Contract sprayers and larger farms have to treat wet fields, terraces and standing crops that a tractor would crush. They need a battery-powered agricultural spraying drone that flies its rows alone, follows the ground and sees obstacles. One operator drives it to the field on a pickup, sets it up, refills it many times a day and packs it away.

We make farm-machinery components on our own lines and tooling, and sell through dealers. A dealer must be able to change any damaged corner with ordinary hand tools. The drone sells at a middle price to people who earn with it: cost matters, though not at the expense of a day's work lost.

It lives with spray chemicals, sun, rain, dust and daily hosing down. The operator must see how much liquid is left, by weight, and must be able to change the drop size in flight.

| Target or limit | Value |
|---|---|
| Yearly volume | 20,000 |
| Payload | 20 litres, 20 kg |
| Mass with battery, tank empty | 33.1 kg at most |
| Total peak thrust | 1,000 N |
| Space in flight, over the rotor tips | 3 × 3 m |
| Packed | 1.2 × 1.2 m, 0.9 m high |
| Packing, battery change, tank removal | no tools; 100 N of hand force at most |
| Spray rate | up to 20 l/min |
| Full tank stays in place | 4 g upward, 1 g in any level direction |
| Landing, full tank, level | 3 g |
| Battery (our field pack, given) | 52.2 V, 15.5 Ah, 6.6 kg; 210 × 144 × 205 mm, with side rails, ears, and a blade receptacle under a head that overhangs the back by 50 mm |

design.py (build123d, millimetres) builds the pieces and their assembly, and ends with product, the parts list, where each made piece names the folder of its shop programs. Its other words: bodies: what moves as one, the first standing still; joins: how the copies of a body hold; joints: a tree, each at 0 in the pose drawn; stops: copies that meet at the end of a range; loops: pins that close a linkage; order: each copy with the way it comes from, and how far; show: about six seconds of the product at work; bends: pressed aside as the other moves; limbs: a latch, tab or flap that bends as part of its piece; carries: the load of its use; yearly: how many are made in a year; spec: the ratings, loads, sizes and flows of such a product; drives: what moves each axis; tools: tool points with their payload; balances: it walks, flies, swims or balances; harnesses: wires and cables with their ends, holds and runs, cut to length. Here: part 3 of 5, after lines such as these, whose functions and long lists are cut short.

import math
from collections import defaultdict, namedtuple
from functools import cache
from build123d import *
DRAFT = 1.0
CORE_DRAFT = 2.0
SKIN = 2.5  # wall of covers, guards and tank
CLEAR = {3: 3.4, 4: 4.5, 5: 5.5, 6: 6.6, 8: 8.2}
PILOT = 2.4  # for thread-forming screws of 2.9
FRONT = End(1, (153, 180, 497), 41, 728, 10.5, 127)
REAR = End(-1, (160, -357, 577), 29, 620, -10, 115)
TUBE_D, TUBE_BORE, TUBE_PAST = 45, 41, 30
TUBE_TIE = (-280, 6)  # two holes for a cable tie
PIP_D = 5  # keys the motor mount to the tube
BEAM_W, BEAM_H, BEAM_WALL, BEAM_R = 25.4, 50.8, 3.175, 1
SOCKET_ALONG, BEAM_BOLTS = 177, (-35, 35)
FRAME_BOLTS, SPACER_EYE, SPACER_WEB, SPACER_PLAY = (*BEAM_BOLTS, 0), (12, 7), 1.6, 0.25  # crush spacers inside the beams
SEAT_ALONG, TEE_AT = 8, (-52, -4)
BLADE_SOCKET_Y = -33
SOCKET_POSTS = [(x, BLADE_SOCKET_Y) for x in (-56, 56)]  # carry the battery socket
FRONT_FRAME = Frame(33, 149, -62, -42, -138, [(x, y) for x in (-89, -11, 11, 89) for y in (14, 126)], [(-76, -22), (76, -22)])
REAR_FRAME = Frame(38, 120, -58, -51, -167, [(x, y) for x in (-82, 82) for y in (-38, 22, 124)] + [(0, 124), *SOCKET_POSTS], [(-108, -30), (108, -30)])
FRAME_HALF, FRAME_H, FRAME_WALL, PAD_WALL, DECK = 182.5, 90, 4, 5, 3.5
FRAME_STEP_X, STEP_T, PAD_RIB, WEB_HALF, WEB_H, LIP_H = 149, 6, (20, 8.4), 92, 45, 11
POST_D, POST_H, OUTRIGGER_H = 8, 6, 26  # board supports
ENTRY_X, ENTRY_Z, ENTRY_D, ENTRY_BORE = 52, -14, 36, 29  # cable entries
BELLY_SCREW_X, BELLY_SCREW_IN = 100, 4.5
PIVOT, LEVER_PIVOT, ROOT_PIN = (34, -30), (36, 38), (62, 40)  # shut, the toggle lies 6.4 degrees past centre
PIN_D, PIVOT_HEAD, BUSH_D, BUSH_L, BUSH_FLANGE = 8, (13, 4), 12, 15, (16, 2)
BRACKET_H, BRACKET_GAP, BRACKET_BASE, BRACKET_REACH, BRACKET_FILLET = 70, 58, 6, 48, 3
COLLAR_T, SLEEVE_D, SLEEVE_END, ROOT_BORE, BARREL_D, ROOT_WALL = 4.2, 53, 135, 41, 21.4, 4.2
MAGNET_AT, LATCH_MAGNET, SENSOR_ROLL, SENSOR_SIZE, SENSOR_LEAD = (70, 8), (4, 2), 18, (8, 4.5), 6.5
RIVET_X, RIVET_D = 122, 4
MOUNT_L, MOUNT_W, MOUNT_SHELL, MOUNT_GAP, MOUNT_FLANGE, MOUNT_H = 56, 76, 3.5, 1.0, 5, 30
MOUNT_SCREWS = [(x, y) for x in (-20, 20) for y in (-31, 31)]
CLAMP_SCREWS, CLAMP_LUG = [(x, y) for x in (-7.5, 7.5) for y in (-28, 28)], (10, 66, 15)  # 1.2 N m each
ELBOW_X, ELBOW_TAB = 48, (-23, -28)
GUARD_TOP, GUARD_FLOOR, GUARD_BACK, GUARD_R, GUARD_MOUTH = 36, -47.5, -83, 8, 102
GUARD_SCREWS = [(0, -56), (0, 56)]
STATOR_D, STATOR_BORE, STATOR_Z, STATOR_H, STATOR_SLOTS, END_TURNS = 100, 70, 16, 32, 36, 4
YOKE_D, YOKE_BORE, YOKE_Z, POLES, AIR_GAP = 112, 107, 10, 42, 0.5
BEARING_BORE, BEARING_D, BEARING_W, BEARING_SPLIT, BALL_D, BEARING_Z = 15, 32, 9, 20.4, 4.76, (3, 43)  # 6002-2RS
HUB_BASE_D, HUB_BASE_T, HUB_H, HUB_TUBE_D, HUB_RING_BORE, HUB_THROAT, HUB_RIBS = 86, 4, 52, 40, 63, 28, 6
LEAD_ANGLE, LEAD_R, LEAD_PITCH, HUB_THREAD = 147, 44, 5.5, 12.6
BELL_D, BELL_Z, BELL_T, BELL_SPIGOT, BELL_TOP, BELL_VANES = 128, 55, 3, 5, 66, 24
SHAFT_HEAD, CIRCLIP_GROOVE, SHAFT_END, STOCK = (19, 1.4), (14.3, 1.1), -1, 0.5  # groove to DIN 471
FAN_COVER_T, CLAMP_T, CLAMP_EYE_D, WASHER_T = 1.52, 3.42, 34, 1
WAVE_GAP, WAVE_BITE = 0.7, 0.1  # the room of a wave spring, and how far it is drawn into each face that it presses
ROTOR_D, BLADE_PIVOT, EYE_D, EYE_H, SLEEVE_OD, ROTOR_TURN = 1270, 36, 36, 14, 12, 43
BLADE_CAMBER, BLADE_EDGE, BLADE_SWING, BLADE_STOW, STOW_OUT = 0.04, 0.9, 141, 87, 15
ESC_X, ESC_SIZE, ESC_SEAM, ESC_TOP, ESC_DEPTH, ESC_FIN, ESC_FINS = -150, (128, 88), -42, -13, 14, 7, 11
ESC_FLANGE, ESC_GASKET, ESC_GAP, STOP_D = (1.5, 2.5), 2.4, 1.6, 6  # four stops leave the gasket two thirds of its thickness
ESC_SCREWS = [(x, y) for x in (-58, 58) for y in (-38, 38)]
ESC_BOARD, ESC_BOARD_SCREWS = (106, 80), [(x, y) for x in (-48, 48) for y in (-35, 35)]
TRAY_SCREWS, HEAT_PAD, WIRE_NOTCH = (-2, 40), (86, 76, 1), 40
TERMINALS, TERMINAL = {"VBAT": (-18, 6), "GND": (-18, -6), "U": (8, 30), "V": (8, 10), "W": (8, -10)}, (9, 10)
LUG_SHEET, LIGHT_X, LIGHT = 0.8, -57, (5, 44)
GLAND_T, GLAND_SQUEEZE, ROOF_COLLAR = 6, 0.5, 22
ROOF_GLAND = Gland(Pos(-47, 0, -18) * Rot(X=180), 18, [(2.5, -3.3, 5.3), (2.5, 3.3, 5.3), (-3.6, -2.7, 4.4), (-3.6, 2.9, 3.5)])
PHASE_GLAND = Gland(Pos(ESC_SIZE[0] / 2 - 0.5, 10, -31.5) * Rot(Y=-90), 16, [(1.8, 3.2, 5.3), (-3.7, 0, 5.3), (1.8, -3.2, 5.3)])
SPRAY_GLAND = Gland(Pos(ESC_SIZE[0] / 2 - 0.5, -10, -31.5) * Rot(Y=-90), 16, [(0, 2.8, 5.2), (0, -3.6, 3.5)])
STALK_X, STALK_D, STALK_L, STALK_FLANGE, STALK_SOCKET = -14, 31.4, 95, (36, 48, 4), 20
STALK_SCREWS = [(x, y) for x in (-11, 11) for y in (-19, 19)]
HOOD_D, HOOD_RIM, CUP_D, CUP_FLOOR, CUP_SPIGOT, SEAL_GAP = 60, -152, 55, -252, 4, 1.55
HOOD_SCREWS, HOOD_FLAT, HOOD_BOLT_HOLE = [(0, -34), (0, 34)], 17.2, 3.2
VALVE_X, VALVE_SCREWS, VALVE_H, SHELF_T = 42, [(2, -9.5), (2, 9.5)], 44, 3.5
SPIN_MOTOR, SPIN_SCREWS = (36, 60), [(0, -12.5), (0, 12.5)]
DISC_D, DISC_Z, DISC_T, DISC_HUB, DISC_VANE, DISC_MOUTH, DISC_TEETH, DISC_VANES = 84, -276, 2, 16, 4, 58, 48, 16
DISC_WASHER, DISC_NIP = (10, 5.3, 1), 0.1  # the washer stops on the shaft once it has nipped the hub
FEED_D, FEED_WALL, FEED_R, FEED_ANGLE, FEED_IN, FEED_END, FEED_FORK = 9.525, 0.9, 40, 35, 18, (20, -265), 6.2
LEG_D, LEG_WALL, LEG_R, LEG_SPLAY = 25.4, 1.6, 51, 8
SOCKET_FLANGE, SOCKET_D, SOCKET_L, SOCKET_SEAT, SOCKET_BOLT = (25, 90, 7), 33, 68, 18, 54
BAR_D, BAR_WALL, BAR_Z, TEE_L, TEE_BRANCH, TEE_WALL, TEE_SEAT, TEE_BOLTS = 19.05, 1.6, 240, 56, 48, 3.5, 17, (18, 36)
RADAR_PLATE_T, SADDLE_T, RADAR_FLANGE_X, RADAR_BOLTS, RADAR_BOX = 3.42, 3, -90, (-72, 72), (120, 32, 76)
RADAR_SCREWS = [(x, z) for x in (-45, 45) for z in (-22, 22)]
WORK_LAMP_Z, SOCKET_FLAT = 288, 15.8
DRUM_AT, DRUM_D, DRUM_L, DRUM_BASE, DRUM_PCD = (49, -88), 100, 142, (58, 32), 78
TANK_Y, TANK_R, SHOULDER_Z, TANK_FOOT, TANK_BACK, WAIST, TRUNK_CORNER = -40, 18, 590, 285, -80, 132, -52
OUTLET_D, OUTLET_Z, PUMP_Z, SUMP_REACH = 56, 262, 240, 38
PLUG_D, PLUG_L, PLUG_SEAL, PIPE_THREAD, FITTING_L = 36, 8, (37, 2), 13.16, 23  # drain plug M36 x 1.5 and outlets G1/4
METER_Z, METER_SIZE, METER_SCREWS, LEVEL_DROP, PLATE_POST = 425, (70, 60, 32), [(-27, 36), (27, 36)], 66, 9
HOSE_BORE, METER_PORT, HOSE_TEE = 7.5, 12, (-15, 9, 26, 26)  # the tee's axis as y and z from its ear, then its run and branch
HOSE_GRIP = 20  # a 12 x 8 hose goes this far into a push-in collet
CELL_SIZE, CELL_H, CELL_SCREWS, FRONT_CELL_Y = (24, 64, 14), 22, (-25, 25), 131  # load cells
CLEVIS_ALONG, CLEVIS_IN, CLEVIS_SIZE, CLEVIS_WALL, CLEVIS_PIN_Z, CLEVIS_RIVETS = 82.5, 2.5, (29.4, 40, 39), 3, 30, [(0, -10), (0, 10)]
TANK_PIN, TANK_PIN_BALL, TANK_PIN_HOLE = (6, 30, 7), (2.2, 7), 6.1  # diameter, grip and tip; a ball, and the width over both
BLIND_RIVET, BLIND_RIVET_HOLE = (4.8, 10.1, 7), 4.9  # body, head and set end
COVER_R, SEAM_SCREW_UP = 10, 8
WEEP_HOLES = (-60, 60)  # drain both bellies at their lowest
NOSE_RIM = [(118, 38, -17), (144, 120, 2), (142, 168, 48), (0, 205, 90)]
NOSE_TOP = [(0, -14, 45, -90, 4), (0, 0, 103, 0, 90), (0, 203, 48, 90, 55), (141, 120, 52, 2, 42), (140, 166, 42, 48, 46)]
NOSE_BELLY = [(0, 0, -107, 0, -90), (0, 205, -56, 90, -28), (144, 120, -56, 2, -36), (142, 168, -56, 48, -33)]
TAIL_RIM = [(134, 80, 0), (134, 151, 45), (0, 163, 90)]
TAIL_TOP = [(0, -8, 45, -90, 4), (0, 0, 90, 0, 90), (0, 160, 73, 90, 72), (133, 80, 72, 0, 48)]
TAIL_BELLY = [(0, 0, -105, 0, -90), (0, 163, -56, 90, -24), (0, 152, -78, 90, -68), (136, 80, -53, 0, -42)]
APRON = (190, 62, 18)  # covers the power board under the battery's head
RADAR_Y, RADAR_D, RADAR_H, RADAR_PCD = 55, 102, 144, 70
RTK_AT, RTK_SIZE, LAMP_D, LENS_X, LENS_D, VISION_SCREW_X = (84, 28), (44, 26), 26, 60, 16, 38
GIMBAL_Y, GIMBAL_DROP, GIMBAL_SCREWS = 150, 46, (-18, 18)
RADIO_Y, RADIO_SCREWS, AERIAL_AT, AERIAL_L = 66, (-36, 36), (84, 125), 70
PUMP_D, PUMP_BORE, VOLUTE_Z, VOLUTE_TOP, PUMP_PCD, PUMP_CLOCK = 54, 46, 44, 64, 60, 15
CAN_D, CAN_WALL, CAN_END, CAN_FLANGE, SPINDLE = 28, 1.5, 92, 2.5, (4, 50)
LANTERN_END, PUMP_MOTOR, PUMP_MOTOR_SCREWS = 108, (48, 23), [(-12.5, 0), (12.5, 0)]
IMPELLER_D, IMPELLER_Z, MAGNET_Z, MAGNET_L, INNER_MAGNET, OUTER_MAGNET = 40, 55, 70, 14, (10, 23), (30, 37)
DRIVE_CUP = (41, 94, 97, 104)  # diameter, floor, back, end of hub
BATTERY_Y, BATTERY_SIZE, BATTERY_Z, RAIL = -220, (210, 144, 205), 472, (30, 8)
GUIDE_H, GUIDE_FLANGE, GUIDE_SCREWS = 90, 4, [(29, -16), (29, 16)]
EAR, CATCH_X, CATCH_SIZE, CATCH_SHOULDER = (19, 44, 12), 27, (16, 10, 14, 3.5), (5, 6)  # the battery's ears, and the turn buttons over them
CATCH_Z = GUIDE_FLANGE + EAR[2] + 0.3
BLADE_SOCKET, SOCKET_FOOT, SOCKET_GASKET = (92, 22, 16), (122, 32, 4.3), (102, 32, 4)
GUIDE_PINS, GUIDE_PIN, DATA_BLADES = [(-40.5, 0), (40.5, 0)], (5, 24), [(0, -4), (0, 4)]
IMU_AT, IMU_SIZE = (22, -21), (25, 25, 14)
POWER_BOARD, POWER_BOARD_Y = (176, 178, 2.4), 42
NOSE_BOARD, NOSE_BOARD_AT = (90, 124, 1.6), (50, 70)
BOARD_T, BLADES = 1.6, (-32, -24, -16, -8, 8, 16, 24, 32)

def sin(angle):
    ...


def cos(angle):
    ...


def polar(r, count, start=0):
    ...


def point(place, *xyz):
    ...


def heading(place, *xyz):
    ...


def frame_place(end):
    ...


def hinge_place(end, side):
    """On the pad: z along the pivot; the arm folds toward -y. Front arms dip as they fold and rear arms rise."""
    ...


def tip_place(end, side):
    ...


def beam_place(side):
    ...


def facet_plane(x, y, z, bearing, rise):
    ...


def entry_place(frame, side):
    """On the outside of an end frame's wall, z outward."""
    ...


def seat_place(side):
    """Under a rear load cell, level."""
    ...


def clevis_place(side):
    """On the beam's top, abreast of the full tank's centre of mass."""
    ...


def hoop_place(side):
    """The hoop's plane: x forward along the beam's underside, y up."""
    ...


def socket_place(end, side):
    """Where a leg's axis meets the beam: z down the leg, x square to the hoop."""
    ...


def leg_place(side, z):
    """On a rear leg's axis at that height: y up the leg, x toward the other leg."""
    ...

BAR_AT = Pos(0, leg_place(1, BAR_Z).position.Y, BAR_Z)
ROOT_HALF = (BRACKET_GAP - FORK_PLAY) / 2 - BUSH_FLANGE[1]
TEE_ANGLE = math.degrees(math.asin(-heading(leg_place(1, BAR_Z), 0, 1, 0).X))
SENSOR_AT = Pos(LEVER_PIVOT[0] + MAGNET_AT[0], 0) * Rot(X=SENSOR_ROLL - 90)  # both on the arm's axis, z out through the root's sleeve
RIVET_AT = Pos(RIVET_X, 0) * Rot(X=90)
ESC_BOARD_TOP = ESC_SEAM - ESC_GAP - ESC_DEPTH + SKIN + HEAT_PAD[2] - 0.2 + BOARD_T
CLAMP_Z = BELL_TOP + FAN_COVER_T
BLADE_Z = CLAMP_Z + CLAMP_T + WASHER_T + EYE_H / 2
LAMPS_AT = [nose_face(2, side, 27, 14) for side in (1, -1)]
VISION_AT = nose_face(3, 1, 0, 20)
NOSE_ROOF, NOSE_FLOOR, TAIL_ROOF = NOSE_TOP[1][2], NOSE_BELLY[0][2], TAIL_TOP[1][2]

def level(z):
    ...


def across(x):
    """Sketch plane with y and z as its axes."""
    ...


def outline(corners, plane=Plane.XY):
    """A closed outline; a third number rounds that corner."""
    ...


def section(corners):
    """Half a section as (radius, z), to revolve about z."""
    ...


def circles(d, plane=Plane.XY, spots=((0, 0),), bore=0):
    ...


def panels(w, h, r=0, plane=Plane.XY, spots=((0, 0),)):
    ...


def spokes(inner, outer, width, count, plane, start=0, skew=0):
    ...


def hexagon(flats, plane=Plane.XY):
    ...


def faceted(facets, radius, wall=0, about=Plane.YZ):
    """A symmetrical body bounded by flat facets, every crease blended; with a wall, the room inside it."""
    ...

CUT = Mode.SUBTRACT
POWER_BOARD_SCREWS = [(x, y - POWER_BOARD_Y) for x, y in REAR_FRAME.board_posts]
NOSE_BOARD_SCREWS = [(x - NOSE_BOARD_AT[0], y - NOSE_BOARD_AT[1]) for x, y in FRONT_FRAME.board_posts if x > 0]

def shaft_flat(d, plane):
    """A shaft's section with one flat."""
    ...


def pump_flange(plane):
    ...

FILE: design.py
def make_drive_cup():
    d, floor, back, end = DRIVE_CUP
    r, seat = OUTER_MAGNET[1] / 2 + 0.03, MAGNET_Z + MAGNET_L
    with BuildPart() as cup:
        revolve(section([(r, MAGNET_Z), (d / 2, MAGNET_Z), (d / 2, back), (8, back), (8, end), (2.51, end), (2.51, floor), (r - 2, floor), (r - 2, seat), (r, seat)]))
        extrude(circles(3, across(0), [(0, (back + end) / 2)]), d, mode=CUT)
    return cup.part


def make_pump_lantern():
    """Joins the motor to the pump and covers the drive cup."""
    foot = VOLUTE_TOP + CAN_FLANGE
    with BuildPart() as lantern:
        extrude(pump_flange(level(foot)), 3.5, taper=DRAFT)
        revolve(section([(0, foot), (PUMP_D / 2 - 1.5, foot), (PUMP_D / 2 - 2.4, LANTERN_END, 3), (0, LANTERN_END)]))
        revolve(section([(0, foot), (PUMP_D / 2 - 4, foot), (PUMP_D / 2 - 4.8, LANTERN_END - 3, 1), (6.1, LANTERN_END - 3), (6, LANTERN_END), (0, LANTERN_END)]), mode=CUT)
        extrude(circles(CLEAR[3], level(foot), polar(PUMP_PCD / 2, 3, 90)), 3.5, mode=CUT)
        extrude(circles(CLEAR[3], level(LANTERN_END), PUMP_MOTOR_SCREWS), -3, mode=CUT)
        extrude(panels(12, 12, 0, level(LANTERN_END), [(0, PUMP_D / 2 - 1)]), -11, taper=5, mode=CUT)  # key slot for the set screw
    return lantern.part


# Nose and tail covers, in their frames' coordinates; they part at the frames' lower edge

def cover_body(frame, way, wall=0):
    rim, top, belly = (NOSE_RIM, NOSE_TOP, NOSE_BELLY) if frame is FRONT_FRAME else (TAIL_RIM, TAIL_TOP, TAIL_BELLY)
    seam = -FRAME_H / 2
    walls = [(x, y, seam, bearing, way * CORE_DRAFT) for x, y, bearing in rim] + [(0, 0, seam - way * 25, 0, -way * 90)]
    return faceted(walls + (top if way > 0 else belly + [(0, frame.wall_y - 14, seam, -90, -4)]), COVER_R, wall)


def seam_screws(frame):
    """On the upper cover's side walls, z outward."""
    x, y, bearing = NOSE_RIM[1] if frame is FRONT_FRAME else TAIL_RIM[0]
    return [facet_plane(side * x, y, -FRAME_H / 2, 90 - side * (90 - bearing), CORE_DRAFT).location * Pos(side * 26, SEAM_SCREW_UP) for side in (1, -1)]


def upper_cover(frame, machined):
    """The shell that both upper covers start from: cut back round the frame, with tabs onto its deck."""
    deck = FRAME_H / 2
    with BuildPart() as cover:
        add(cover_body(frame, 1))
        for x, y in frame.cover_tabs:
            extrude(panels(16, 44, 6, level(deck), [(x, y + 14)]), SKIN, taper=CORE_DRAFT)
        if frame is REAR_FRAME:
            w, h, high = APRON
            extrude(panels(w, h, 8, level(deck), [(0, frame.bay_y + h / 2 + 2)]), high, taper=4)
            extrude(panels(w - 2 * SKIN, h, 5.5, level(deck), [(0, frame.bay_y + h / 2 + 2 + SKIN)]), high - SKIN, taper=4, mode=CUT)
        add(cover_body(frame, 1, SKIN), mode=CUT)
        extrude(outline([(-90, deck), (frame.wall_y - 1, deck), (frame.wall_y + 1, -deck), (300, -deck), (300, -90), (-90, -90)], across(0)), FRAME_HALF, both=True, mode=CUT)
        extrude(circles(CLEAR[4], level(deck), frame.cover_tabs), SKIN, mode=CUT)
        for place in seam_screws(frame) * machined:
            extrude(circles(CLEAR[3], Plane(place)), -SKIN - 1, mode=CUT)
    return cover.part


def nose_holes():
    """Lamps, lenses and the vision unit's screws as (place with z outward, diameter)."""
    return [(place, LAMP_D) for place in LAMPS_AT] + [(VISION_AT * Pos(side * x, 0), d) for side in (1, -1) for x, d in ((LENS_X, LENS_D + 0.5), (VISION_SCREW_X, CLEAR[3]))]


def make_nose_cover(machined=True):
    with BuildPart() as cover:
        add(upper_cover(FRONT_FRAME, machined))
        extrude(circles(30, level(NOSE_ROOF), [(0, RADAR_Y)]), -SKIN, taper=CORE_DRAFT, mode=CUT)
        extrude(circles(CLEAR[4], level(NOSE_ROOF), [(x, RADAR_Y + y) for x, y in polar(RADAR_PCD / 2, 4, 45)]), -SKIN, mode=CUT)
        for place, d in nose_holes() * machined:
            extrude(circles(d, Plane(place)), -SKIN - 1, mode=CUT)
    return cover.part


def make_tail_cover(machined=True):
    with BuildPart() as cover:
        add(upper_cover(REAR_FRAME, machined))
        extrude(panels(BLADE_SOCKET[0] + 1.5, BLADE_SOCKET[1] + 1.5, 3, level(FRAME_H / 2 + APRON[2]), [(0, BLADE_SOCKET_Y)]), -SKIN, taper=CORE_DRAFT, mode=CUT)
        extrude(circles(12.4, level(TAIL_ROOF), [(side * RTK_AT[0], RTK_AT[1]) for side in (1, -1)]), -SKIN, mode=CUT)
    return cover.part

def make_belly_cover(frame, machined=True):
    seam, nose = -FRAME_H / 2, frame is FRONT_FRAME
    wells = [(x, frame.wall_y - BELLY_SCREW_IN) for x in (-BELLY_SCREW_X, BELLY_SCREW_X)]
    drains = [] if nose else [(-85, 152), (85, 152)]
    feet = [Plane((*tuple(point(place, 0, -SEAM_SCREW_UP, 0))[:2], seam), x_dir=heading(place, 1, 0, 0), z_dir=(0, 0, 1)) for place in seam_screws(frame)]
    with BuildPart() as room:
        add(cover_body(frame, -1, SKIN))
        extrude(circles(14.4, level(seam - 70), wells), 71, taper=DRAFT, mode=CUT)
        for foot in feet:
            loft([panels(5.9, 18, 0, foot.offset(-24)), panels(5.4, 17, 0, foot.offset(1))], mode=CUT)
    with BuildPart() as cover:
        add(cover_body(frame, -1))
        if drains:  # two drain spouts under the tail
            extrude(circles(15, level(seam - 8), drains), -26, taper=3)
        add(room.part, mode=CUT)
        split(bisect_by=level(seam), keep=Keep.BOTTOM)
        for place, foot in zip(seam_screws(frame), feet):  # tongues inside the upper cover
            loft([panels(5.4, 5.9, 0, foot, [(0, SKIN + 2.98)]), panels(5.1, 5, 0, foot.offset(13), [(0, SKIN + 2.98)])])
            if machined:
                extrude(circles(PILOT, Plane(place)), -12, mode=CUT)
        extrude(circles(10.6, level(seam - 70), wells), 70 - SKIN, taper=DRAFT, mode=CUT)
        extrude(circles(CLEAR[4], level(seam), wells), -SKIN, mode=CUT)
        extrude(circles(5, level((NOSE_BELLY if nose else TAIL_BELLY)[0][2]), [(x, frame.wall_y + 25) for x in WEEP_HOLES]), SKIN, mode=CUT)
        if drains:
            extrude(circles(9.5, level(seam - 4), drains), -31, taper=3, mode=CUT)
        if nose:
            floor = level(NOSE_FLOOR)
            extrude(circles(CLEAR[3], floor, [(x, GIMBAL_Y) for x in GIMBAL_SCREWS] + [(x, RADIO_Y) for x in RADIO_SCREWS]), SKIN, mode=CUT)
            extrude(circles(12, floor, [(0, GIMBAL_Y)]), SKIN, mode=CUT)
            extrude(circles(12.4, floor, [(side * AERIAL_AT[0], AERIAL_AT[1]) for side in (1, -1)]), SKIN, mode=CUT)
    return cover.part


# Standard parts, to their ISO sizes: head diameter, head height, key

CAP_HEADS = {3: (5.5, 3, 2.5), 4: (7, 4, 3), 5: (8.5, 5, 4), 6: (10, 6, 5)}
BUTTON_HEADS = {3: (5.7, 1.65, 2), 4: (7.6, 2.2, 2.5), 8: (14, 4.4, 5)}
NUTS = {3: (5.5, 2.4, 4), 4: (7, 3.2, 5), 5: (8, 4.7, 6), 6: (10, 5.2, 7), 12: (18, 6, 6)}


def shank(d, length, tip):
    return [(d / 2, 0), (d / 2, tip - length), (d / 2 - min(tip, 0.4 * d), -length), (0, -length)]


@cache
def make_cap_screw(d, length):
    head, high, key = CAP_HEADS[d]
    with BuildPart() as screw:
        revolve(section([(0, high), (0.45 * head, high), (head / 2, 0.9 * high), (head / 2, 0), *shank(d, length, 0.1 * d)]))
        extrude(hexagon(key, level(high)), -0.55 * high, mode=CUT)
    return screw.part


@cache
def make_button_screw(d, length):
    head, high, key = BUTTON_HEADS[d]
    with BuildPart() as screw:
        revolve(section([(0, high), (0.62 * key, high), (0.42 * head, 0.55 * high), (head / 2, 0.15 * high), (head / 2, 0), *shank(d, length, 0.1 * d)]))
        extrude(hexagon(key, level(high)), -0.6 * high, mode=CUT)
    return screw.part


@cache
def make_tapping_screw(length):
    with BuildPart() as screw:
        revolve(section([(0, 2.4), (1.8, 2.4), (2.75, 1.4), (2.75, 0), *shank(2.9, length, 2.3)]))
        extrude(spokes(-1.5, 1.5, 0.7, 4, level(2.4)), -1.3, mode=CUT)
    return screw.part


@cache
def make_nut(d):
    flats, high, top = NUTS[d]
    with BuildPart() as nut:
        extrude(hexagon(flats), high)
        extrude(circles(0.9 * flats), top)
        extrude(circles(d), top, mode=CUT)
    return nut.part


def make_shoulder_screw():
    d, length = CATCH_SHOULDER
    with BuildPart() as screw:
        revolve(section([(0, length + 4), (4.1, length + 4), (4.5, length + 3.6), (4.5, length), (d / 2, length), (d / 2, 0), (1.5, 0), (1.5, -2), (2, -2), (2, -7.6), (1.6, -8), (0, -8)]))
        extrude(hexagon(2.5, level(length + 4)), -2, mode=CUT)
    return screw.part


def make_rivet():
    r, grip = RIVET_D / 2, (SLEEVE_D - TUBE_BORE) / 2
    with BuildPart() as rivet:
        revolve(section([(0, 2.3), (3.5, 2.3, 2.2), (3.5, 0), (r + 0.02, 0), (r + 0.02, 2.5 - grip), (r, 2.3 - grip), (r, -grip, 0.4), (0, -grip)]))
    return rivet.part


def make_blind_rivet():
    """As set through clevis and beam, in one with its broken mandrel."""
    (r, head, bulb), grip = [d / 2 for d in BLIND_RIVET], CLEVIS_WALL + BEAM_WALL
    with BuildPart() as rivet:
        revolve(section([(0, 0.6), (1.5, 0.6), (1.5, 2), (3.2, 1.8, 4), (head, 0.7), (head, 0), (r, 0), (r, -grip), (bulb, -grip, 0.5), (bulb, -grip - 2.5, 2), (r, -grip - 6.7, 1), (0, -grip - 6.7)]))
    return rivet.part


def make_ball_lock_pin():
    """Locked, with both balls out; the button in its handle lets them in."""
    (d, grip, tip), (ball, over) = TANK_PIN, TANK_PIN_BALL
    with BuildPart() as pin:
        revolve(section([(0, 18.5), (3, 18.5, 0.6), (3, 15), (9, 15, 1.5), (9, 2, 1.5), (5, 2), (5, 0), *shank(d, grip + tip, 0.15 * d)]))
        with Locations(*[(0, way * (over - ball) / 2, -grip - ball / 2) for way in (1, -1)]):
            Sphere(ball / 2)
    return pin.part


def make_latch_sensor():
    """Its lead leaves by an elbow, along the tube's wall; z from the tube's outside."""
    with BuildPart() as sensor:
        extrude(circles(SENSOR_SIZE[0]), SENSOR_SIZE[1])
        extrude(circles(4), -6)
    return sensor.part


def make_bearing_ring(outer):
    with BuildPart() as ring:
        extrude(circles(BEARING_D, bore=BEARING_SPLIT + 0.1) if outer else circles(BEARING_SPLIT, bore=BEARING_BORE), BEARING_W)
        revolve(circles(BALL_D + (0 if outer else 0.06), Plane.XZ, [((BEARING_D + BEARING_BORE) / 4, BEARING_W / 2)]), mode=Mode.ADD if outer else CUT)
    return ring.part


def make_insert():
    with BuildPart() as insert:
        extrude(circles(5, bore=4), -8)
    return insert.part


def make_saddle():
    """Lies on the crossbar, which runs along x."""
    with BuildPart() as saddle:
        extrude(circles(16, level(BAR_D / 2 + SADDLE_T), bore=CLEAR[4]), -SADDLE_T - 3.5)
        extrude(circles(BAR_D, across(0)), BAR_D, both=True, mode=CUT)
    return saddle.part


def make_set_screw():
    with BuildPart() as screw:
        extrude(circles(3), -5)
        extrude(hexagon(1.5), -2, mode=CUT)
    return screw.part


def make_ring(d, bore, high):
    with BuildPart() as ring:
        extrude(circles(d, bore=bore), high)
    return ring.part


def make_wave_spring(d, bore, t):
    """Three waves, in a gap that starts at z = 0."""
    middle, swing = (WAVE_GAP - t) / 2, (WAVE_GAP - t) / 2 + WAVE_BITE
    rims = [Edge.make_spline([(r * cos(a), r * sin(a), middle + swing * cos(3 * a)) for a in range(0, 360, 15)], periodic=True, parameters=list(range(25))) for r in (bore / 2, d / 2)]
    with BuildPart() as spring:
        add(Solid.extrude(Face.make_surface_from_curves(*rims), (0, 0, t)))
    return spring.part


def make_o_ring(bore, cord):
    with BuildPart() as ring:
        Torus((bore + cord) / 2, cord / 2)
    return ring.part


def make_circlip():
    with BuildPart() as clip:
        extrude(circles(18.7), 1)
        extrude(circles(4.2, Plane.XY, [(8.7, -3), (8.7, 3)]), 1)
        extrude(circles(CIRCLIP_GROOVE[0]), 1, mode=CUT)
        extrude(circles(1.7, Plane.XY, [(8.9, -3), (8.9, 3)]), 1, mode=CUT)
        extrude(panels(8, 1.6, 0, Plane.XY, [(9, 0)]), 1, mode=CUT)
    return clip.part


def make_pivot_bush():
    with BuildPart() as bush:
        extrude(circles(BUSH_FLANGE[0], bore=PIN_D + 0.02), BUSH_FLANGE[1])
        extrude(circles(BUSH_D, bore=PIN_D + 0.02), BUSH_FLANGE[1] - BUSH_L)
    return bush.part


def make_grommet():
    r, b = ENTRY_D / 2, ENTRY_BORE / 2
    with BuildPart() as grommet:
        revolve(section([(b, 2, 1.5), (r + 3, 2, 1.5), (r + 3, 0), (r, 0), (r, -FRAME_WALL), (r + 3, -FRAME_WALL), (r + 3, -FRAME_WALL - 2, 1.5), (b, -FRAME_WALL - 2, 1.5)]))
    return grommet.part


def make_gland(gland):
    """Drawn on its wires, without the slits that let them in"""
    with BuildPart() as insert:
        extrude(circles(gland.d), GLAND_T)
        for x, y, d in gland.holes:
            extrude(circles(d, Plane.XY, [(x, y)]), GLAND_T, mode=CUT)
    return insert.part


def make_push_in_fitting():
    bore, seat = PUMP_HOSE / 2 + 0.1, FITTING_L - HOSE_GRIP
    with BuildPart() as fitting:
        extrude(hexagon(20), 5.5)
        extrude(circles(2 * bore), 5.5, mode=CUT)
        revolve(section([(HOSE_BORE / 2, -7), (PIPE_THREAD / 2, -7), (PIPE_THREAD / 2, 0), (9.9, 0), (9.9, FITTING_L - 3), (8.5, FITTING_L - 3), (8.5, FITTING_L), (bore, FITTING_L), (bore, seat), (HOSE_BORE / 2, seat)]))
    return fitting.part


# Bought units

def make_arm_tube(end):
    """Roll-wrapped carbon, cut and drilled by its supplier, with two bonded M4 inserts; x from the rotor's axis."""
    inserts = [(ESC_X + x, 0) for x in TRAY_SCREWS]
    with BuildPart() as tube:
        extrude(circles(TUBE_D, across(TUBE_PAST), bore=TUBE_BORE), BRACKET_REACH + COLLAR_T - end.reach - TUBE_PAST)
        extrude(circles(8, level(-TUBE_BORE / 2 - 0.5), inserts), 4.5)
        extrude(circles(4, Plane.XY, inserts + [(TUBE_TIE[0], way * TUBE_TIE[1]) for way in (1, -1)]), -TUBE_D, mode=CUT)
        extrude(circles(ROOF_COLLAR + 0.5, Plane.XY, [(ESC_X + ROOF_GLAND.place.position.X, 0)]), -TUBE_D, mode=CUT)
        extrude(circles(PIP_D + 0.1), TUBE_D, mode=CUT)
        for side in SIDES:  # one tube serves both sides; the root's sleeve covers the other side's holes
            root = tip_place(end, side).inverse() * hinge_place(end, side)
            extrude(circles(RIVET_D + 0.1, Plane(root * RIVET_AT)), TUBE_D, mode=CUT)
            extrude(circles(SENSOR_LEAD, Plane(root * SENSOR_AT)), TUBE_D, mode=CUT)
    return tube.part


def make_stator():
    r = STATOR_D / 2
    with BuildPart() as stator:
        extrude(circles(STATOR_D, level(STATOR_Z), bore=STATOR_BORE), STATOR_H)
        extrude(spokes(r - 3, r + 1, 1.8, STATOR_SLOTS, level(STATOR_Z), LEAD_ANGLE + 180 / STATOR_SLOTS), STATOR_H, mode=CUT)
        extrude(spokes(STATOR_BORE / 2 + 3.5, r - 2, 6, STATOR_SLOTS, level(STATOR_Z - END_TURNS), LEAD_ANGLE), STATOR_H + 2 * END_TURNS)
        extrude(circles(4.4, Plane(Rot(Z=LEAD_ANGLE)), [(LEAD_R, k * LEAD_PITCH) for k in (-1, 0, 1)]), STATOR_Z)  # the leads' varnished sleeves
    return stator.part


def make_magnet_ring():
    with BuildPart() as ring:
        extrude(circles(YOKE_D, level(YOKE_Z), bore=YOKE_BORE), BELL_Z - YOKE_Z)
        extrude(spokes(STATOR_D / 2 + AIR_GAP, YOKE_BORE / 2 + 0.5, 6, POLES, level(STATOR_Z)), STATOR_H)
    return ring.part


def make_small_motor(d, length, screws):
    """A sealed brushless motor with its driver inside; its face at z = 0, its body above."""
    with BuildPart() as motor:
        revolve(section([(0, -2), (5.9, -2), (5.9, 0), (d / 2, 0, 1), (d / 2, length, 3), (0, length)]))
        extrude(circles(8.1, level(-2)), 12, mode=CUT)
        extrude(circles(3, Plane.XY, screws), 7, mode=CUT)
    return motor.part


def make_spin_shaft():
    shoulder, foot = DISC_Z + DISC_HUB - CUP_FLOOR, DISC_Z - CUP_FLOOR
    with BuildPart() as shaft:
        extrude(circles(8, level(shoulder)), 9.9 - shoulder)
        extrude(shaft_flat(6, level(shoulder)), DISC_NIP - DISC_HUB)
        extrude(circles(5, level(foot + DISC_NIP)), -9)
    return shaft.part


def make_pump_shaft():
    with BuildPart() as shaft:
        extrude(circles(8, level(DRIVE_CUP[3] - LANTERN_END)), 9.9 + LANTERN_END - DRIVE_CUP[3])
        extrude(shaft_flat(5, Plane.XY), DRIVE_CUP[1] - LANTERN_END)
    return shaft.part


def make_valve():
    with BuildPart() as valve:
        extrude(panels(19, 26, 4), 10)
        extrude(circles(19), VALVE_H - 8)
        extrude(circles(15), VALVE_H)
        extrude(circles(22, across(-3), [(0, 23)]), 26)
        extrude(circles(FEED_D - 0.08), FEED_IN, mode=CUT)
        extrude(circles(7), VALVE_H, mode=CUT)
        extrude(circles(3, Plane.XY, VALVE_SCREWS), 8, mode=CUT)
    return valve.part


def make_hose_elbow():
    with BuildPart() as elbow:
        revolve(section([(0, 9), (9, 9, 4), (9, ELBOW_TAB[0]), (7, ELBOW_TAB[0]), (7, ELBOW_TAB[1] - 4), (0, ELBOW_TAB[1] - 4)]))
        extrude(circles(15, across(0)), TUBE_PAST + 1 - ELBOW_X)
        extrude(circles(HOSE_BORE, across(0)), TUBE_PAST - ELBOW_X, mode=CUT)
        extrude(circles(8, level(4.5)), -40, mode=CUT)
    return elbow.part


def make_hose_tee():
    """Its ear lies on the beam at z = 0; the branch points to -y."""
    y, z, run, branch = HOSE_TEE
    with BuildPart() as tee:
        extrude(panels(14, 22, 4, Plane.XY, [(0, -4)]), 4)
        extrude(circles(16, across(0), [(y, z)]), run, both=True)
        extrude(circles(15, Plane.XZ.offset(-y), [(0, z)]), branch)
        extrude(circles(HOSE_BORE, across(0), [(y, z)]), run, both=True, mode=CUT)
        extrude(circles(HOSE_BORE, Plane.XZ.offset(-y), [(0, z)]), branch, mode=CUT)
        extrude(circles(CLEAR[3]), 4, mode=CUT)
    return tee.part


def make_flowmeter():
    w, h, t = METER_SIZE
    ports = [plane for side in (1, -1) for plane in (Plane((side * w / 2, 0, t / 2), z_dir=(side, 0, 0)), Plane((side * METER_PORT, -h / 2, t / 2), z_dir=(0, -1, 0)))]
    with BuildPart() as meter:
        extrude(panels(w, h, 5), t)
        fillet(meter.faces().sort_by(Axis.Z)[-1].edges(), 3)
        extrude(panels(11, 16, 4, Plane.XY, [(x, y - 3) for x, y in METER_SCREWS]), 3)
        extrude(circles(CLEAR[3], Plane.XY, METER_SCREWS), 3, mode=CUT)
        for port in ports:  # push-in, for hose of 12 outside
            extrude(circles(20, port), METER_PORT - 3)
            extrude(circles(17, port), METER_PORT)
            extrude(circles(PUMP_HOSE + 0.2, port.offset(METER_PORT)), -HOSE_GRIP, mode=CUT)
        for side in (1, -1):
            extrude(circles(HOSE_BORE, Plane.XZ.offset(-5), [(side * METER_PORT, t / 2)]), h, mode=CUT)
            extrude(circles(HOSE_BORE, across(side * METER_PORT), [(0, t / 2)]), side * w, mode=CUT)
    return meter.part


def make_level_sensor():
    with BuildPart() as sensor:
        extrude(panels(11, 30, 4, Plane.XY, [(0, 9)]), 3)
        extrude(panels(14, 20, 3, level(3 - PLATE_POST), [(0, 16)]), PLATE_POST + 3)
        extrude(circles(CLEAR[3]), 3, mode=CUT)
    return sensor.part


def make_tank_socket():
    """Gathers the tank's leads, so that one plug frees it."""
    with BuildPart() as socket:
        extrude(panels(11, 30, 4, Plane.XY, [(0, 9)]), 3)
        extrude(panels(24, 26, 3, level(3 - PLATE_POST), [(4, 17)]), 22)
        extrude(circles(17, across(16), [(17, 5)]), 4)
        extrude(circles(CLEAR[3]), 3, mode=CUT)
    return socket.part


def make_screen(d, high, rim=0):
    """The frame of a mesh cylinder that hangs from z = 0, or with a rim of a basket; the mesh in its windows is not drawn"""
    r = d / 2 - rim
    with BuildPart() as screen:
        extrude(circles(2 * r, bore=2 * r - 1.6), -high)
        extrude(spokes(r / 2, r + 1, 0.8 * r, 6, level(-5)), 9 - high, mode=CUT)
        if rim:
            extrude(circles(d, bore=2 * r - 1.6), -3)
            extrude(spokes(0, r - 0.4, 2, 6, level(-high), 30), 0.8)
    return screen.part


def make_drain_plug():
    with BuildPart() as plug:
        revolve(section([(0, PLUG_L), (PLUG_D / 2 - 1, PLUG_L), (PLUG_D / 2, PLUG_L - 1), (PLUG_D / 2, 0), (23.5, 0), (23.5, -5, 1), (0, -5)]))
        extrude(circles(PLUG_SEAL[0] + 5, bore=PLUG_SEAL[0] - 0.6), -SEAL_GAP, mode=CUT)
        extrude(panels(40, 5, 2, level(-5)), -10, taper=3)
    return plug.part


def make_load_cell():
    w, h, t = CELL_SIZE
    with BuildPart() as cell:
        extrude(panels(w, h, 4), 6)
        extrude(panels(w, h - 26, 3), t)
        extrude(circles(w - 1), CELL_H)
        extrude(circles(CLEAR[3], Plane.XY, [(0, y) for y in CELL_SCREWS]), t, mode=CUT)
    return cell.part


def make_battery():
    (w, h, high), seat = BATTERY_SIZE, REAR.pad[2] + FRAME_H / 2 + GUIDE_FLANGE - BATTERY_Z
    socket, head = REAR.pad[1] - BLADE_SOCKET_Y - BATTERY_Y, high - 30
    with BuildPart() as battery:
        extrude(panels(w, h, 12), high)
        extrude(panels(120, 80, 10, level(head), [(0, socket + 22)]), high - head)
        fillet(battery.faces().sort_by(Axis.Z)[-1].edges() + battery.faces().sort_by(Axis.Z)[0].edges(), 5)
        extrude(panels(w + 2 * RAIL[1], RAIL[0], 2, level(40)), seat - 40)
        extrude(panels(w + 2 * EAR[0], EAR[1], 4, level(seat)), EAR[2])
        extrude(outline([(-70, high), (-56, high + 26, 10), (56, high + 26, 10), (70, high), (56, high), (48, high + 17, 5), (-48, high + 17, 5), (-56, high)], Plane.XZ), 11, both=True)
        extrude(circles(14, level(high), [(0, socket)]), 1.5)  # power button
        extrude(panels(6, 110, 2.5, Plane.XZ.offset(h / 2), [(x, 75) for x in range(-84, 85, 14)]), -3, mode=CUT)
        face = Plane((0, socket, head))
        extrude(panels(2.2, 14.8, 0, face, [(x, 0) for x in BLADES]), 18, mode=CUT)
        extrude(panels(1.2, 5.8, 0, face, DATA_BLADES), 13, mode=CUT)
        extrude(circles(GUIDE_PIN[0] + 0.4, face, GUIDE_PINS), GUIDE_PIN[1] + 1, mode=CUT)
        extrude(circles(GUIDE_PIN[0] + 4, face, GUIDE_PINS), 2, taper=45, mode=CUT)
    return battery.part


def make_blade_socket():
    """Its coned pins find the battery's floating receptacle from 3.5 mm off, before the blades enter."""
    top, (d, high) = level(BLADE_SOCKET[2]), GUIDE_PIN
    with BuildPart() as socket:
        extrude(panels(*SOCKET_FOOT[:2], 4), SOCKET_FOOT[2])
        extrude(circles(CLEAR[3], Plane.XY, [(x, 0) for x, y in SOCKET_POSTS]), SOCKET_FOOT[2], mode=CUT)
        extrude(panels(*BLADE_SOCKET[:2], 3), BLADE_SOCKET[2])
        extrude(panels(2.2, 14, 0, top, [(x, 0) for x in BLADES]), 17)
        chamfer(socket.edges().group_by(Axis.Z)[-1], 0.8)
        extrude(panels(1.2, 5, 0, top, DATA_BLADES), 12)
        extrude(circles(d, top, GUIDE_PINS), high - 4)
        extrude(circles(d, top.offset(high - 4), GUIDE_PINS), 4, taper=22)
    return socket.part


def make_inertial_unit():
    with BuildPart() as unit:
        extrude(panels(*IMU_SIZE[:2], 3), IMU_SIZE[2])
    return unit.part


def make_front_radar():
    r = RADAR_D / 2
    with BuildPart() as radar:
        revolve(section([(0, 0), (r + 2, 0), (r + 2, 22), (r, 24), (r - 2, RADAR_H, 8), (0, RADAR_H)]))
        extrude(circles(4, Plane.XY, polar(RADAR_PCD / 2, 4, 45)), 10, mode=CUT)
    return radar.part


def make_ground_radar():
    r, b = DRUM_D / 2, DRUM_BASE[0] / 2
    with BuildPart() as radar:
        revolve(section([(0, -DRUM_BASE[1]), (b, -DRUM_BASE[1], 5), (b, 0), (r + 1, 0), (r + 1, 22), (r, 23), (r - 1, DRUM_L, 10), (0, DRUM_L)]))
        extrude(circles(4, Plane.XY, polar(DRUM_PCD / 2, 3)), 10, mode=CUT)
    return radar.part


def make_rear_radar():
    w, t, h = RADAR_BOX
    with BuildPart() as radar:
        extrude(panels(w, h, 10), t)
        split(bisect_by=facet_plane(0, -12, t, -90, 58), keep=Keep.BOTTOM)
        extrude(circles(4, Plane.XY, RADAR_SCREWS), 10, mode=CUT)
    return radar.part


def make_work_lamp():
    """Its strap goes round the leg, along y."""
    with BuildPart() as lamp:
        extrude(panels(30, 60, 6, level(-22), [(-LEG_D / 2 - 19, 0)]), 44)
        extrude(panels(12, 3, 0, level(-22), [(-LEG_D / 2 - 34, y) for y in range(-20, 21, 8)]), 44, mode=CUT)
        extrude(panels(20, 30, 0, Plane.XY, [(-12, 0)]), 8, both=True)
        extrude(circles(LEG_D + 5, Plane.XZ), 15, both=True)
        extrude(circles(LEG_D, Plane.XZ), 15, both=True, mode=CUT)
        extrude(panels(10, 30, 0, Plane.XY, [(LEG_D / 2, 0)]), 1, both=True, mode=CUT)
    return lamp.part


def make_rtk_antenna():
    d, high = RTK_SIZE
    with BuildPart() as antenna:
        revolve(section([(0, -11), (6, -11), (6, 0), (d / 2, 0), (d / 2, 8), (d / 2 - 2, 9), (d / 2 - 3, high, 4), (0, high)]))
    return antenna.part


def make_aerial():
    with BuildPart() as aerial:
        revolve(section([(0, -11), (6, -11), (6, 0), (9, 0), (9, 12), (6, 16), (5, AERIAL_L, 3), (0, AERIAL_L)]))
    return aerial.part


def make_headlamp():
    r = LAMP_D / 2
    with BuildPart() as lamp:
        revolve(section([(0, -18), (r - 0.1, -18), (r - 0.1, 0), (r + 3, 0), (r + 2, 3), (r - 2, 3), (r - 3, 1.5), (0, 3)]))
    return lamp.part


def make_vision_unit():
    lenses = [(-LENS_X, 0), (LENS_X, 0)]
    with BuildPart() as unit:
        extrude(panels(2 * LENS_X + 24, 24, 5, level(-SKIN)), -20)
        extrude(circles(LENS_D, level(-SKIN), lenses), SKIN + 4)
        extrude(circles(LENS_D - 4, level(4), lenses), -2, taper=40, mode=CUT)
        extrude(circles(3, level(-SKIN), [(-VISION_SCREW_X, 0), (VISION_SCREW_X, 0)]), -8, mode=CUT)
    return unit.part


def make_radio():
    with BuildPart() as radio:
        extrude(panels(2 * RADIO_SCREWS[1] + 10, 44, 4), 14)
        extrude(panels(3, 44, 0, level(11), [(x, 0) for x in range(-24, 25, 6)]), 3, mode=CUT)
        extrude(circles(3, Plane.XY, [(x, 0) for x in RADIO_SCREWS]), 8, mode=CUT)
    return radio.part


def make_gimbal():
    with BuildPart() as gimbal:
        extrude(panels(62, 26, 6), -9)
        extrude(panels(26, GIMBAL_DROP + 12, 12, across(18), [(0, -GIMBAL_DROP / 2 - 7)]), 12)
        extrude(circles(8.1, across(18), [(0, -GIMBAL_DROP)]), 9, mode=CUT)
        extrude(circles(3, Plane.XY, [(x, 0) for x in GIMBAL_SCREWS]), -8, mode=CUT)
    return gimbal.part


def make_camera():
    with BuildPart() as camera:
        extrude(panels(40, 38, 14, across(0)), 17.8, both=True)
        extrude(circles(8, across(0)), 26.9)
        extrude(circles(22, Plane.XZ), -27)
        extrude(circles(17, Plane.XZ.offset(-27)), 3, taper=40, mode=CUT)
    return camera.part


# Where each copy sits, the body that carries it and the step that fits it

PLACES, BODIES = defaultdict(list), defaultdict(list, frame=[])
ORDER, JOINS, JOINTS, LOOPS, STOPS, DRIVES, BENDS, LIMBS = [], [], [], [], [], [], [], []
UP, DOWN, OUT, FLIP = (0, 0, 1), (0, 0, -1), (1, 0, 0), Rot(X=180)
SIDES = (1, -1)
THREADLOCKER = "glue"  # medium strength, undone with a key. Every screw into metal has it; it is listed only at pivots and on what spins


def xyz(vector):
    return [round(v, 4) for v in vector]


def at(place, *local):
    return xyz(point(place, *local))


def way(place, *local):
    return xyz(heading(place, *local))


def copy_of(piece, place, body="frame"):
    PLACES[piece].append(place)
    BODIES[body].append(name := f"{piece}-{len(PLACES[piece])}")
    return name


def put(steps, piece, place, comes=UP, travel=60, body="frame", join=None):
    """Fits one copy, which comes from that side of its own place."""
    name = copy_of(piece, place, body)
    steps.append({"put": [name], "from": way(place, *comes), "travel": travel} if steps else {"put": [name]})
    if join:
        JOINS.append([name, *join])
    return name


def put_all(steps, piece, place, spots, travel=40, body="frame", flip=False):
    """Fits screws or nuts side by side at spots of a place; flip turns their heads to its -z."""
    places = [place * Pos(*spot) * (FLIP if flip else Pos()) for spot in spots]
    steps.append({"put": (names := [copy_of(piece, p, body) for p in places]), "from": way(places[0], *UP), "travel": travel})
    return names


def put_unit(steps, parts, comes, travel):
    """Fits the fixed and the moving part of a bought unit: (piece, place, body) each."""
    steps.append({"put": (names := [copy_of(*part) for part in parts]), "from": way(parts[0][1], *comes), "travel": travel})
    return names


def put_group(steps, name, group, comes, travel, **more):
    steps += [{"group": name, "steps": group}, {"put": ["@" + name], "from": comes, "travel": travel, **more}]


def hinge(name, on, moves, place, axis=UP, **more):
    JOINTS.append({"name": name, "type": "hinge", "on": on, "moves": moves, "at": xyz(place.position), "axis": way(place, *axis), **more})


NOSE, TAIL, DECK_Z = frame_place(FRONT), frame_place(REAR), FRAME_H / 2
TANK = Pos(0, TANK_Y, 0)
METER = TANK * Pos(0, TANK_BACK, METER_Z) * Plane.XZ.location * Pos(0, 0, PLATE_POST)
RADARS_AT = BAR_AT * Pos(0, -SADDLE_T)
REAR_RADAR = RADARS_AT * Plane.XZ.offset(BAR_D / 2 + RADAR_PLATE_T).location
GROUND_RADAR = RADARS_AT * across(RADAR_FLANGE_X + RADAR_PLATE_T).location * Pos(*DRUM_AT)
GIMBAL = NOSE * Pos(0, GIMBAL_Y, NOSE_FLOOR)
FRONT_CELL = Pos(0, FRONT_CELL_Y, SHOULDER_Z - CELL_H) * Rot(Z=90)


def pump_place(side):
    return Plane((0, TANK_Y, PUMP_Z), x_dir=(0, -cos(PUMP_CLOCK), sin(PUMP_CLOCK)), z_dir=(side, 0, 0)).location


def tee_place(side):
    return beam_place(side) * Plane((-side * BEAM_W / 2, *TEE_AT), x_dir=(0, -side, 0), z_dir=(-side, 0, 0)).location


def atomizer_place(end, side):
    return tip_place(end, side) * Pos(STALK_X, 0, GUARD_FLOOR)


def fit_landing_gear():
    steps, tees = [], {side: leg_place(side, BAR_Z) * Rot(Z=TEE_ANGLE) for side in SIDES}
    put(steps, "Crossbar", BAR_AT)
    for side in SIDES:
        put(steps, "Tee shell", tees[side], DOWN, 20)
        leg = copy_of("Hoop leg", hoop_place(side))
        steps.append({"put": [leg], "from": way(tees[side], *UP), "travel": 40})
        put(steps, "Tee cap", tees[side], UP, 20)
        if side > 0:
            put(steps, "Work lamp", leg_place(side, WORK_LAMP_Z), (0, 1, 0), 280, join=(leg, "clamp"))
        for place, half, screw in ((leg_place(side, BAR_Z) * Pos(0, TEE_BOLTS[0]), LEG_D / 2 + TEE_WALL + 0.3, "Leg screw"), (tees[side] * Pos(TEE_BOLTS[1], 0), BAR_D / 2 + TEE_WALL + 0.5, "Crossbar screw")):
            put(steps, screw, place * Pos(0, 0, half))
            put(steps, "Lock nut M4", place * FLIP * Pos(0, 0, half), travel=15)
        for end, word in ((REAR, "Rear"), (FRONT, "Front")):
            socket = socket_place(end, side)
            put(steps, f"{word} {'right' if side > 0 else 'left'} leg socket", socket, DOWN, 70)
            bolt = socket * Pos(0, 0, SOCKET_BOLT) * Rot(Y=90 * side)
            put(steps, "Leg screw", bolt * Pos(0, 0, SOCKET_FLAT))
            put(steps, "Lock nut M4", bolt * FLIP * Pos(0, 0, SOCKET_FLAT), travel=15)
    radars = []
    put(radars, "Radar bracket", RADARS_AT)
    put(radars, "Rear radar", REAR_RADAR)
    put_all(radars, "Radar screw", REAR_RADAR * Pos(0, 0, -RADAR_PLATE_T), RADAR_SCREWS, flip=True)
    put(radars, "Ground radar", GROUND_RADAR, travel=220)
    put_all(radars, "Radar screw", GROUND_RADAR * Pos(0, 0, -RADAR_PLATE_T), polar(DRUM_PCD / 2, 3), flip=True)
    for turn in (90, -90):
        put_all(steps, "Saddle washer", BAR_AT * Rot(X=turn), [(x, 0) for x in RADAR_BOLTS], 15)
    put_group(steps, "rear radars", radars, (0, -1, 0), 150)
    put_all(steps, "Crossbar screw", REAR_RADAR, [(x, 0) for x in RADAR_BOLTS])
    put_all(steps, "Lock nut M4", REAR_RADAR * Pos(0, 0, -RADAR_PLATE_T - BAR_D - 2 * SADDLE_T), [(x, 0) for x in RADAR_BOLTS], 15, flip=True)
    return steps

def fit_frame():
    corners = [(0, SOCKET_ALONG), (0, -SOCKET_ALONG)]
    put(ORDER, "Rear frame", TAIL)
    for side, piece in zip(SIDES, ("Right beam", "Left beam")):
        put(steps := [], piece, beam_place(side))
        for x, y in corners:
            put(steps, "Beam spacer", beam_place(side) * Pos(x, y, -SPACER_PLAY), (0, y, 0), 100)
        put_group(ORDER, piece.lower(), steps, way(beam_place(side), *DOWN), 120)
    put(ORDER, "Front frame", NOSE, UP, 120)
    for side in SIDES:  # tightened in a squaring jig; they hold the airframe while the landing gear is off
        put_all(ORDER, "Beam bolt", beam_place(side) * Pos(0, 0, BEAM_H / 2 + STEP_T), corners, 110)
        put_all(ORDER, "Lock nut M6", beam_place(side) * Pos(0, 0, -BEAM_H / 2), corners, 20, flip=True)
    put_group(ORDER, "landing gear", fit_landing_gear(), way(beam_place(1), *DOWN), 80)
    for side in SIDES:
        bolts = [(0, end * SOCKET_ALONG + y) for end in (1, -1) for y in BEAM_BOLTS]
        put_all(ORDER, "Beam bolt", beam_place(side) * Pos(0, 0, BEAM_H / 2 + STEP_T), bolts, 110)
        put(ORDER, "Hose tee", tee_place(side))
        put(ORDER, "Unit screw", tee_place(side) * Pos(0, 0, 4))
        put(ORDER, "Right tank seat" if side > 0 else "Left tank seat", seat_place(side))
        put(ORDER, "Load cell", seat_place(side))
        put_all(ORDER, "Cell bolt", seat_place(side) * Pos(0, 0, 6), [(0, y) for y in CELL_SCREWS], 60)
        put(ORDER, "Tank clevis", clevis_place(side))
        rivets = put_all(ORDER, "Clevis rivet", clevis_place(side) * Pos(0, 0, CLEVIS_WALL), CLEVIS_RIVETS, 60)
        JOINS.extend([rivet, "Right beam-1" if side > 0 else "Left beam-1", "stake"] for rivet in rivets)  # the mandrel upsets the rivet's end inside the beam
        guide = Pos(side * BATTERY_SIZE[0] / 2, BATTERY_Y, REAR.pad[2] + DECK_Z) * Rot(Z=90 - 90 * side)
        channel = put(ORDER, "Battery guide", guide, travel=110)
        put(ORDER, "Catch insert", guide * Pos(CATCH_X, 0, CATCH_Z), join=(channel, "press"))  # knurled, set hot
        put_all(ORDER, "Guide screw", guide * Pos(0, 0, GUIDE_FLANGE), GUIDE_SCREWS)
        for place, frame, casting in ((NOSE, FRONT_FRAME, "Front frame-1"), (TAIL, REAR_FRAME, "Rear frame-1")):
            put(ORDER, "Grommet", place * entry_place(frame, side), join=(casting, "snap"))
    put(ORDER, "Load cell", FRONT_CELL)
    put_all(ORDER, "Cell screw", FRONT_CELL * Pos(0, 0, 6), [(0, y) for y in CELL_SCREWS])
    top, power = DECK_Z + POST_H, []
    board = TAIL * Pos(0, POWER_BOARD_Y, top + POWER_BOARD[2])
    put(power, "Power board", board * Rot(Y=180))
    put(power, "Battery socket", TAIL * Pos(0, BLADE_SOCKET_Y, top + POWER_BOARD[2]), join=("Power board-1", "solder"))
    put_group(ORDER, "power board", power, UP, 60)
    put_all(ORDER, "Board screw", board, POWER_BOARD_SCREWS[:-len(SOCKET_POSTS)])
    foot = TAIL * Pos(0, 0, top + POWER_BOARD[2] + SOCKET_FOOT[2])
    put_all(ORDER, "Socket screw", foot, SOCKET_POSTS)
    put(ORDER, "Socket gasket", foot * Pos(0, BLADE_SOCKET_Y), join=("Battery socket-1", "glue"))  # self-adhesive
    for side, piece in zip(SIDES, ("Spray board", "Flight board")):
        board = NOSE * Pos(side * NOSE_BOARD_AT[0], NOSE_BOARD_AT[1], top + BOARD_T)
        copy = put(steps := [], piece, board * Rot(Y=180))
        if side < 0:
            put(steps, "Inertial unit", board * Rot(Y=180) * Pos(*IMU_AT, BOARD_T), join=(copy, "solder"))
        put_group(ORDER, piece.lower(), steps, UP, 60)
        put_all(ORDER, "Board screw", board, NOSE_BOARD_SCREWS)


def fit_motor(name, base, turned):
    arm, rotor, steps, bell_steps = name + " arm", name + " rotor", [], []
    hub = put(steps, "Stator hub", base, body=arm)
    for z, comes in zip(BEARING_Z, (DOWN, UP)):
        outer, inner = put_unit(steps, [("Bearing outer ring", base * Pos(0, 0, z), arm), ("Bearing inner ring", base * Pos(0, 0, z), rotor)], comes, 30)
        JOINS.append([outer, hub, "press"])
        if comes is DOWN:  # lift passes from the circlip straight into this ring; the upper one slides under the wave spring
            JOINS.append([inner, f"Motor shaft-{len(PLACES['Stator hub'])}", "glue"])
    stator = put(steps, "Stator", base, body=arm, join=(hub, "glue"))
    bell = put(bell_steps, "Rotor bell", turned, body=rotor)
    put(bell_steps, "Motor shaft", turned, UP, 80, rotor, (bell, "press"))
    magnets = put(bell_steps, "Magnet ring", turned, DOWN, 70, rotor, (bell, "glue"))
    put(steps, "Wave washer", base * Pos(0, 0, HUB_H), UP, 20, rotor)
    put_group(steps, name + " bell", bell_steps, way(base, *UP), 70)
    put(steps, "Circlip", base * Pos(0, 0, BEARING_Z[0] - 1), DOWN, 20, rotor, (f"Motor shaft-{len(PLACES['Stator hub'])}", "snap"))
    DRIVES.append({"joint": rotor, "by": [stator, magnets], "rated": 9.1, "peak": 20.6, "speed": 2100 * 6})
    return steps


def fit_blades(name, turned, hand):
    rotor, pivots = name + " rotor", polar(BLADE_PIVOT, 2)
    put(ORDER, "Fan cover", turned * Pos(0, 0, BELL_TOP), body=rotor)
    put(ORDER, "Blade clamp", turned * Pos(0, 0, CLAMP_Z), body=rotor)
    put_all(ORDER, "Blade sleeve", turned * Pos(0, 0, CLAMP_Z + CLAMP_T), pivots, body=rotor)
    washers = put_all(ORDER, "Blade washer", turned * Pos(0, 0, CLAMP_Z + CLAMP_T), pivots, body=rotor)
    for letter, turn, washer in zip("AB", (0, 180), washers):
        place, body = turned * Rot(Z=turn) * Pos(BLADE_PIVOT, 0, BLADE_Z), f"{name} blade {letter}"
        blade = put(ORDER, "Blade CCW" if hand > 0 else "Blade CW", place, body=body)
        hinge(body, rotor, body, place, range=[-BLADE_SWING, BLADE_SWING], holds_by=[washer, blade])
    put_all(ORDER, "Blade washer", turned * Pos(0, 0, BLADE_Z + EYE_H / 2), pivots, body=rotor)
    top = turned * Pos(0, 0, BLADE_Z + EYE_H / 2 + WASHER_T + WAVE_GAP)
    put_all(ORDER, "Blade wave washer", top * Pos(0, 0, -WAVE_GAP), pivots, body=rotor)
    put(ORDER, "Blade clamp", top, body=rotor)
    bolts = put_all(ORDER, "Blade bolt", top * Pos(0, 0, CLAMP_T), pivots, 50, rotor)
    JOINS.extend([bolt, f"Rotor bell-{len(PLACES['Fan cover'])}", THREADLOCKER] for bolt in bolts)


def fit_atomizer(steps, name, place):
    """The hood goes on first, so that the motor's plug hangs through it and is screwed on before the cup shuts."""
    arm, disc, hood_steps, cup_steps, disc_steps = name + " arm", name + " disc", [], [], []
    motor = place * Pos(0, 0, CUP_FLOOR + SKIN)
    put(hood_steps, "Atomizer hood", place, body=arm)
    valve = put(hood_steps, "Valve", place * Pos(VALVE_X, 0, HOOD_RIM + SHELF_T), OUT, body=arm)
    put_all(hood_steps, "Valve screw", place * Pos(VALVE_X, 0, HOOD_RIM), VALVE_SCREWS, body=arm, flip=True)
    put(hood_steps, "Cup seal", place * Pos(0, 0, HOOD_RIM + CUP_SPIGOT + SEAL_GAP / 2), DOWN, body=arm)
    put_group(steps, name + " hood", hood_steps, way(place, *DOWN), 40)
    for piece, turn in (("Hood bolt", 90), ("Lock nut M3", -90)):
        put(steps, piece, place * Pos(0, 0, STALK_SOCKET / 2 - STALK_L) * Rot(X=turn) * Pos(0, 0, HOOD_FLAT), body=arm)
    put(cup_steps, "Atomizer cup", place, body=arm)
    unit = put_unit(cup_steps, [("Atomizer motor", motor, arm), ("Atomizer shaft", place * Pos(0, 0, CUP_FLOOR), disc)], UP, 150)
    put_all(cup_steps, "Unit screw", place * Pos(0, 0, CUP_FLOOR), SPIN_SCREWS, body=arm, flip=True)
    put_group(steps, name + " cup", cup_steps, way(place, *DOWN), 40)
    put_all(steps, "Short tapping screw", place * Pos(0, 0, HOOD_RIM - SKIN), HOOD_SCREWS, body=arm, flip=True)
    put(steps, "Feed tube", place, DOWN, 160, arm, (valve, "press"))  # held by the toothed collet and O-ring of a push-in port
    lower = put(disc_steps, "Spray disc", place * Pos(0, 0, DISC_Z), body=disc)
    put(disc_steps, "Disc ring", place * Pos(0, 0, DISC_Z + DISC_T + DISC_VANE), body=disc, join=(lower, "weld"))  # ultrasonic
    put_group(steps, disc, disc_steps, way(place, *DOWN), 40)
    put(steps, "Disc washer", place * Pos(0, 0, DISC_Z) * FLIP, body=disc)
    put(steps, "Lock nut M5", place * Pos(0, 0, DISC_Z - DISC_WASHER[2]) * FLIP, body=disc)
    hinge(disc, arm, disc, motor)
    DRIVES.append({"joint": disc, "by": unit, "rated": 0.12, "peak": 0.3, "speed": 15000 * 6})


def fit_arm(name, end, side):
    arm, tip, root_at, steps = name + " arm", tip_place(end, side), hinge_place(end, side), []
    tube = put(steps, "Front tube" if end is FRONT else "Rear tube", tip, body=arm)
    root = put(steps, "Arm root", root_at, (-1, 0, 0), 100, arm, (tube, "glue"))
    for turn in (Pos(), FLIP):
        put(steps, "Pivot bush", root_at * Pos(*PIVOT) * turn * Pos(0, 0, ROOT_HALF), body=arm, join=(root, "press"))
    put(steps, "Root rivet", root_at * RIVET_AT * Pos(0, 0, SLEEVE_D / 2), travel=15, body=arm, join=(root, "press"))  # pressed in while the glue is wet, it clocks the tube
    put(steps, "Latch sensor", root_at * SENSOR_AT * Pos(0, 0, TUBE_D / 2), travel=20, body=arm, join=(root, "glue"))
    esc, case_steps = tip * Pos(ESC_X, 0), []
    tray = put(tray_steps := [], "Controller tray", esc, body=arm)
    for piece, gland in (("Roof gland", ROOF_GLAND), ("Phase gland", PHASE_GLAND), ("Spray gland", SPRAY_GLAND)):
        put(tray_steps, piece, esc * gland.place, DOWN, 15, arm, (tray, "press"))
    put_group(steps, name + " tray", tray_steps, way(tip, *DOWN), 40)
    put_all(steps, "Tray screw", esc * Pos(0, 0, -TUBE_D / 2 - 3), [(x, 0) for x in TRAY_SCREWS], body=arm, flip=True)
    rim = esc * Pos(0, 0, ESC_SEAM - ESC_GAP)
    floor = rim * Pos(0, 0, SKIN - ESC_DEPTH)
    case = put(case_steps, "Controller case", rim, body=arm)
    put(case_steps, "Heat pad", floor, body=arm, join=(case, "glue"))  # self-adhesive
    put(case_steps, "Arm light", floor * Pos(LIGHT_X, 0, -SKIN), DOWN, 20, arm, (case, "glue"))
    put(case_steps, "Controller gasket", rim, body=arm, join=(case, "glue"))  # self-adhesive
    board = put(board_steps := [], "Controller board", esc * Pos(0, 0, ESC_BOARD_TOP - BOARD_T), body=arm)
    JOINS.extend([terminal, board, "solder"] for terminal in put_all(board_steps, "Power terminal", esc * Pos(0, 0, ESC_BOARD_TOP), TERMINALS.values(), body=arm))
    put_all(board_steps, "Terminal screw", esc * Pos(0, 0, ESC_BOARD_TOP + TERMINAL[1] + LUG_SHEET), TERMINALS.values(), body=arm)
    put_group(case_steps, name + " board", board_steps, way(tip, *UP), 40)
    put_all(case_steps, "Board screw", esc * Pos(0, 0, ESC_BOARD_TOP), ESC_BOARD_SCREWS, body=arm)
    put(steps, "Motor mount", tip, body=arm)
    put(cap_steps := [], "Mount cap", tip * FLIP, body=arm)
    put(cap_steps, "Hose elbow", tip * Pos(ELBOW_X, 0), body=arm)
    put_group(steps, name + " cap", cap_steps, way(tip, *DOWN), 60)
    put_all(steps, "Clamp screw", tip * Pos(0, 0, -MOUNT_GAP - CLAMP_LUG[2]), CLAMP_SCREWS, 60, arm, True)
    put(steps, "Guard top", tip, body=arm)
    base = tip * Pos(0, 0, MOUNT_H)
    turned = base * Rot(Z=-side * end.way * (end.sweep + ROTOR_TURN))
    put_group(steps, name + " motor", fit_motor(name, base, turned), way(tip, *UP), 40)
    put_all(steps, "Motor screw", tip * Pos(0, 0, MOUNT_GAP), MOUNT_SCREWS, 90, arm, True)
    put_group(steps, name + " controller", case_steps, way(tip, *DOWN), 40)
    put_all(steps, "Long tapping screw", rim * Pos(0, 0, -ESC_DEPTH), ESC_SCREWS, body=arm, flip=True)
    put(steps, "Guard bottom", tip, DOWN, 80, arm)
    put_all(steps, "Tapping screw", tip * Pos(0, 0, -SKIN), GUARD_SCREWS, 60, arm, True)
    spray = atomizer_place(end, side)
    put(steps, "Stalk", spray, DOWN, body=arm)
    put_all(steps, "Stalk screw", spray * Pos(0, 0, -STALK_FLANGE[2]), STALK_SCREWS, body=arm, flip=True)
    fit_atomizer(steps, name, spray)
    return steps, root, tube, turned
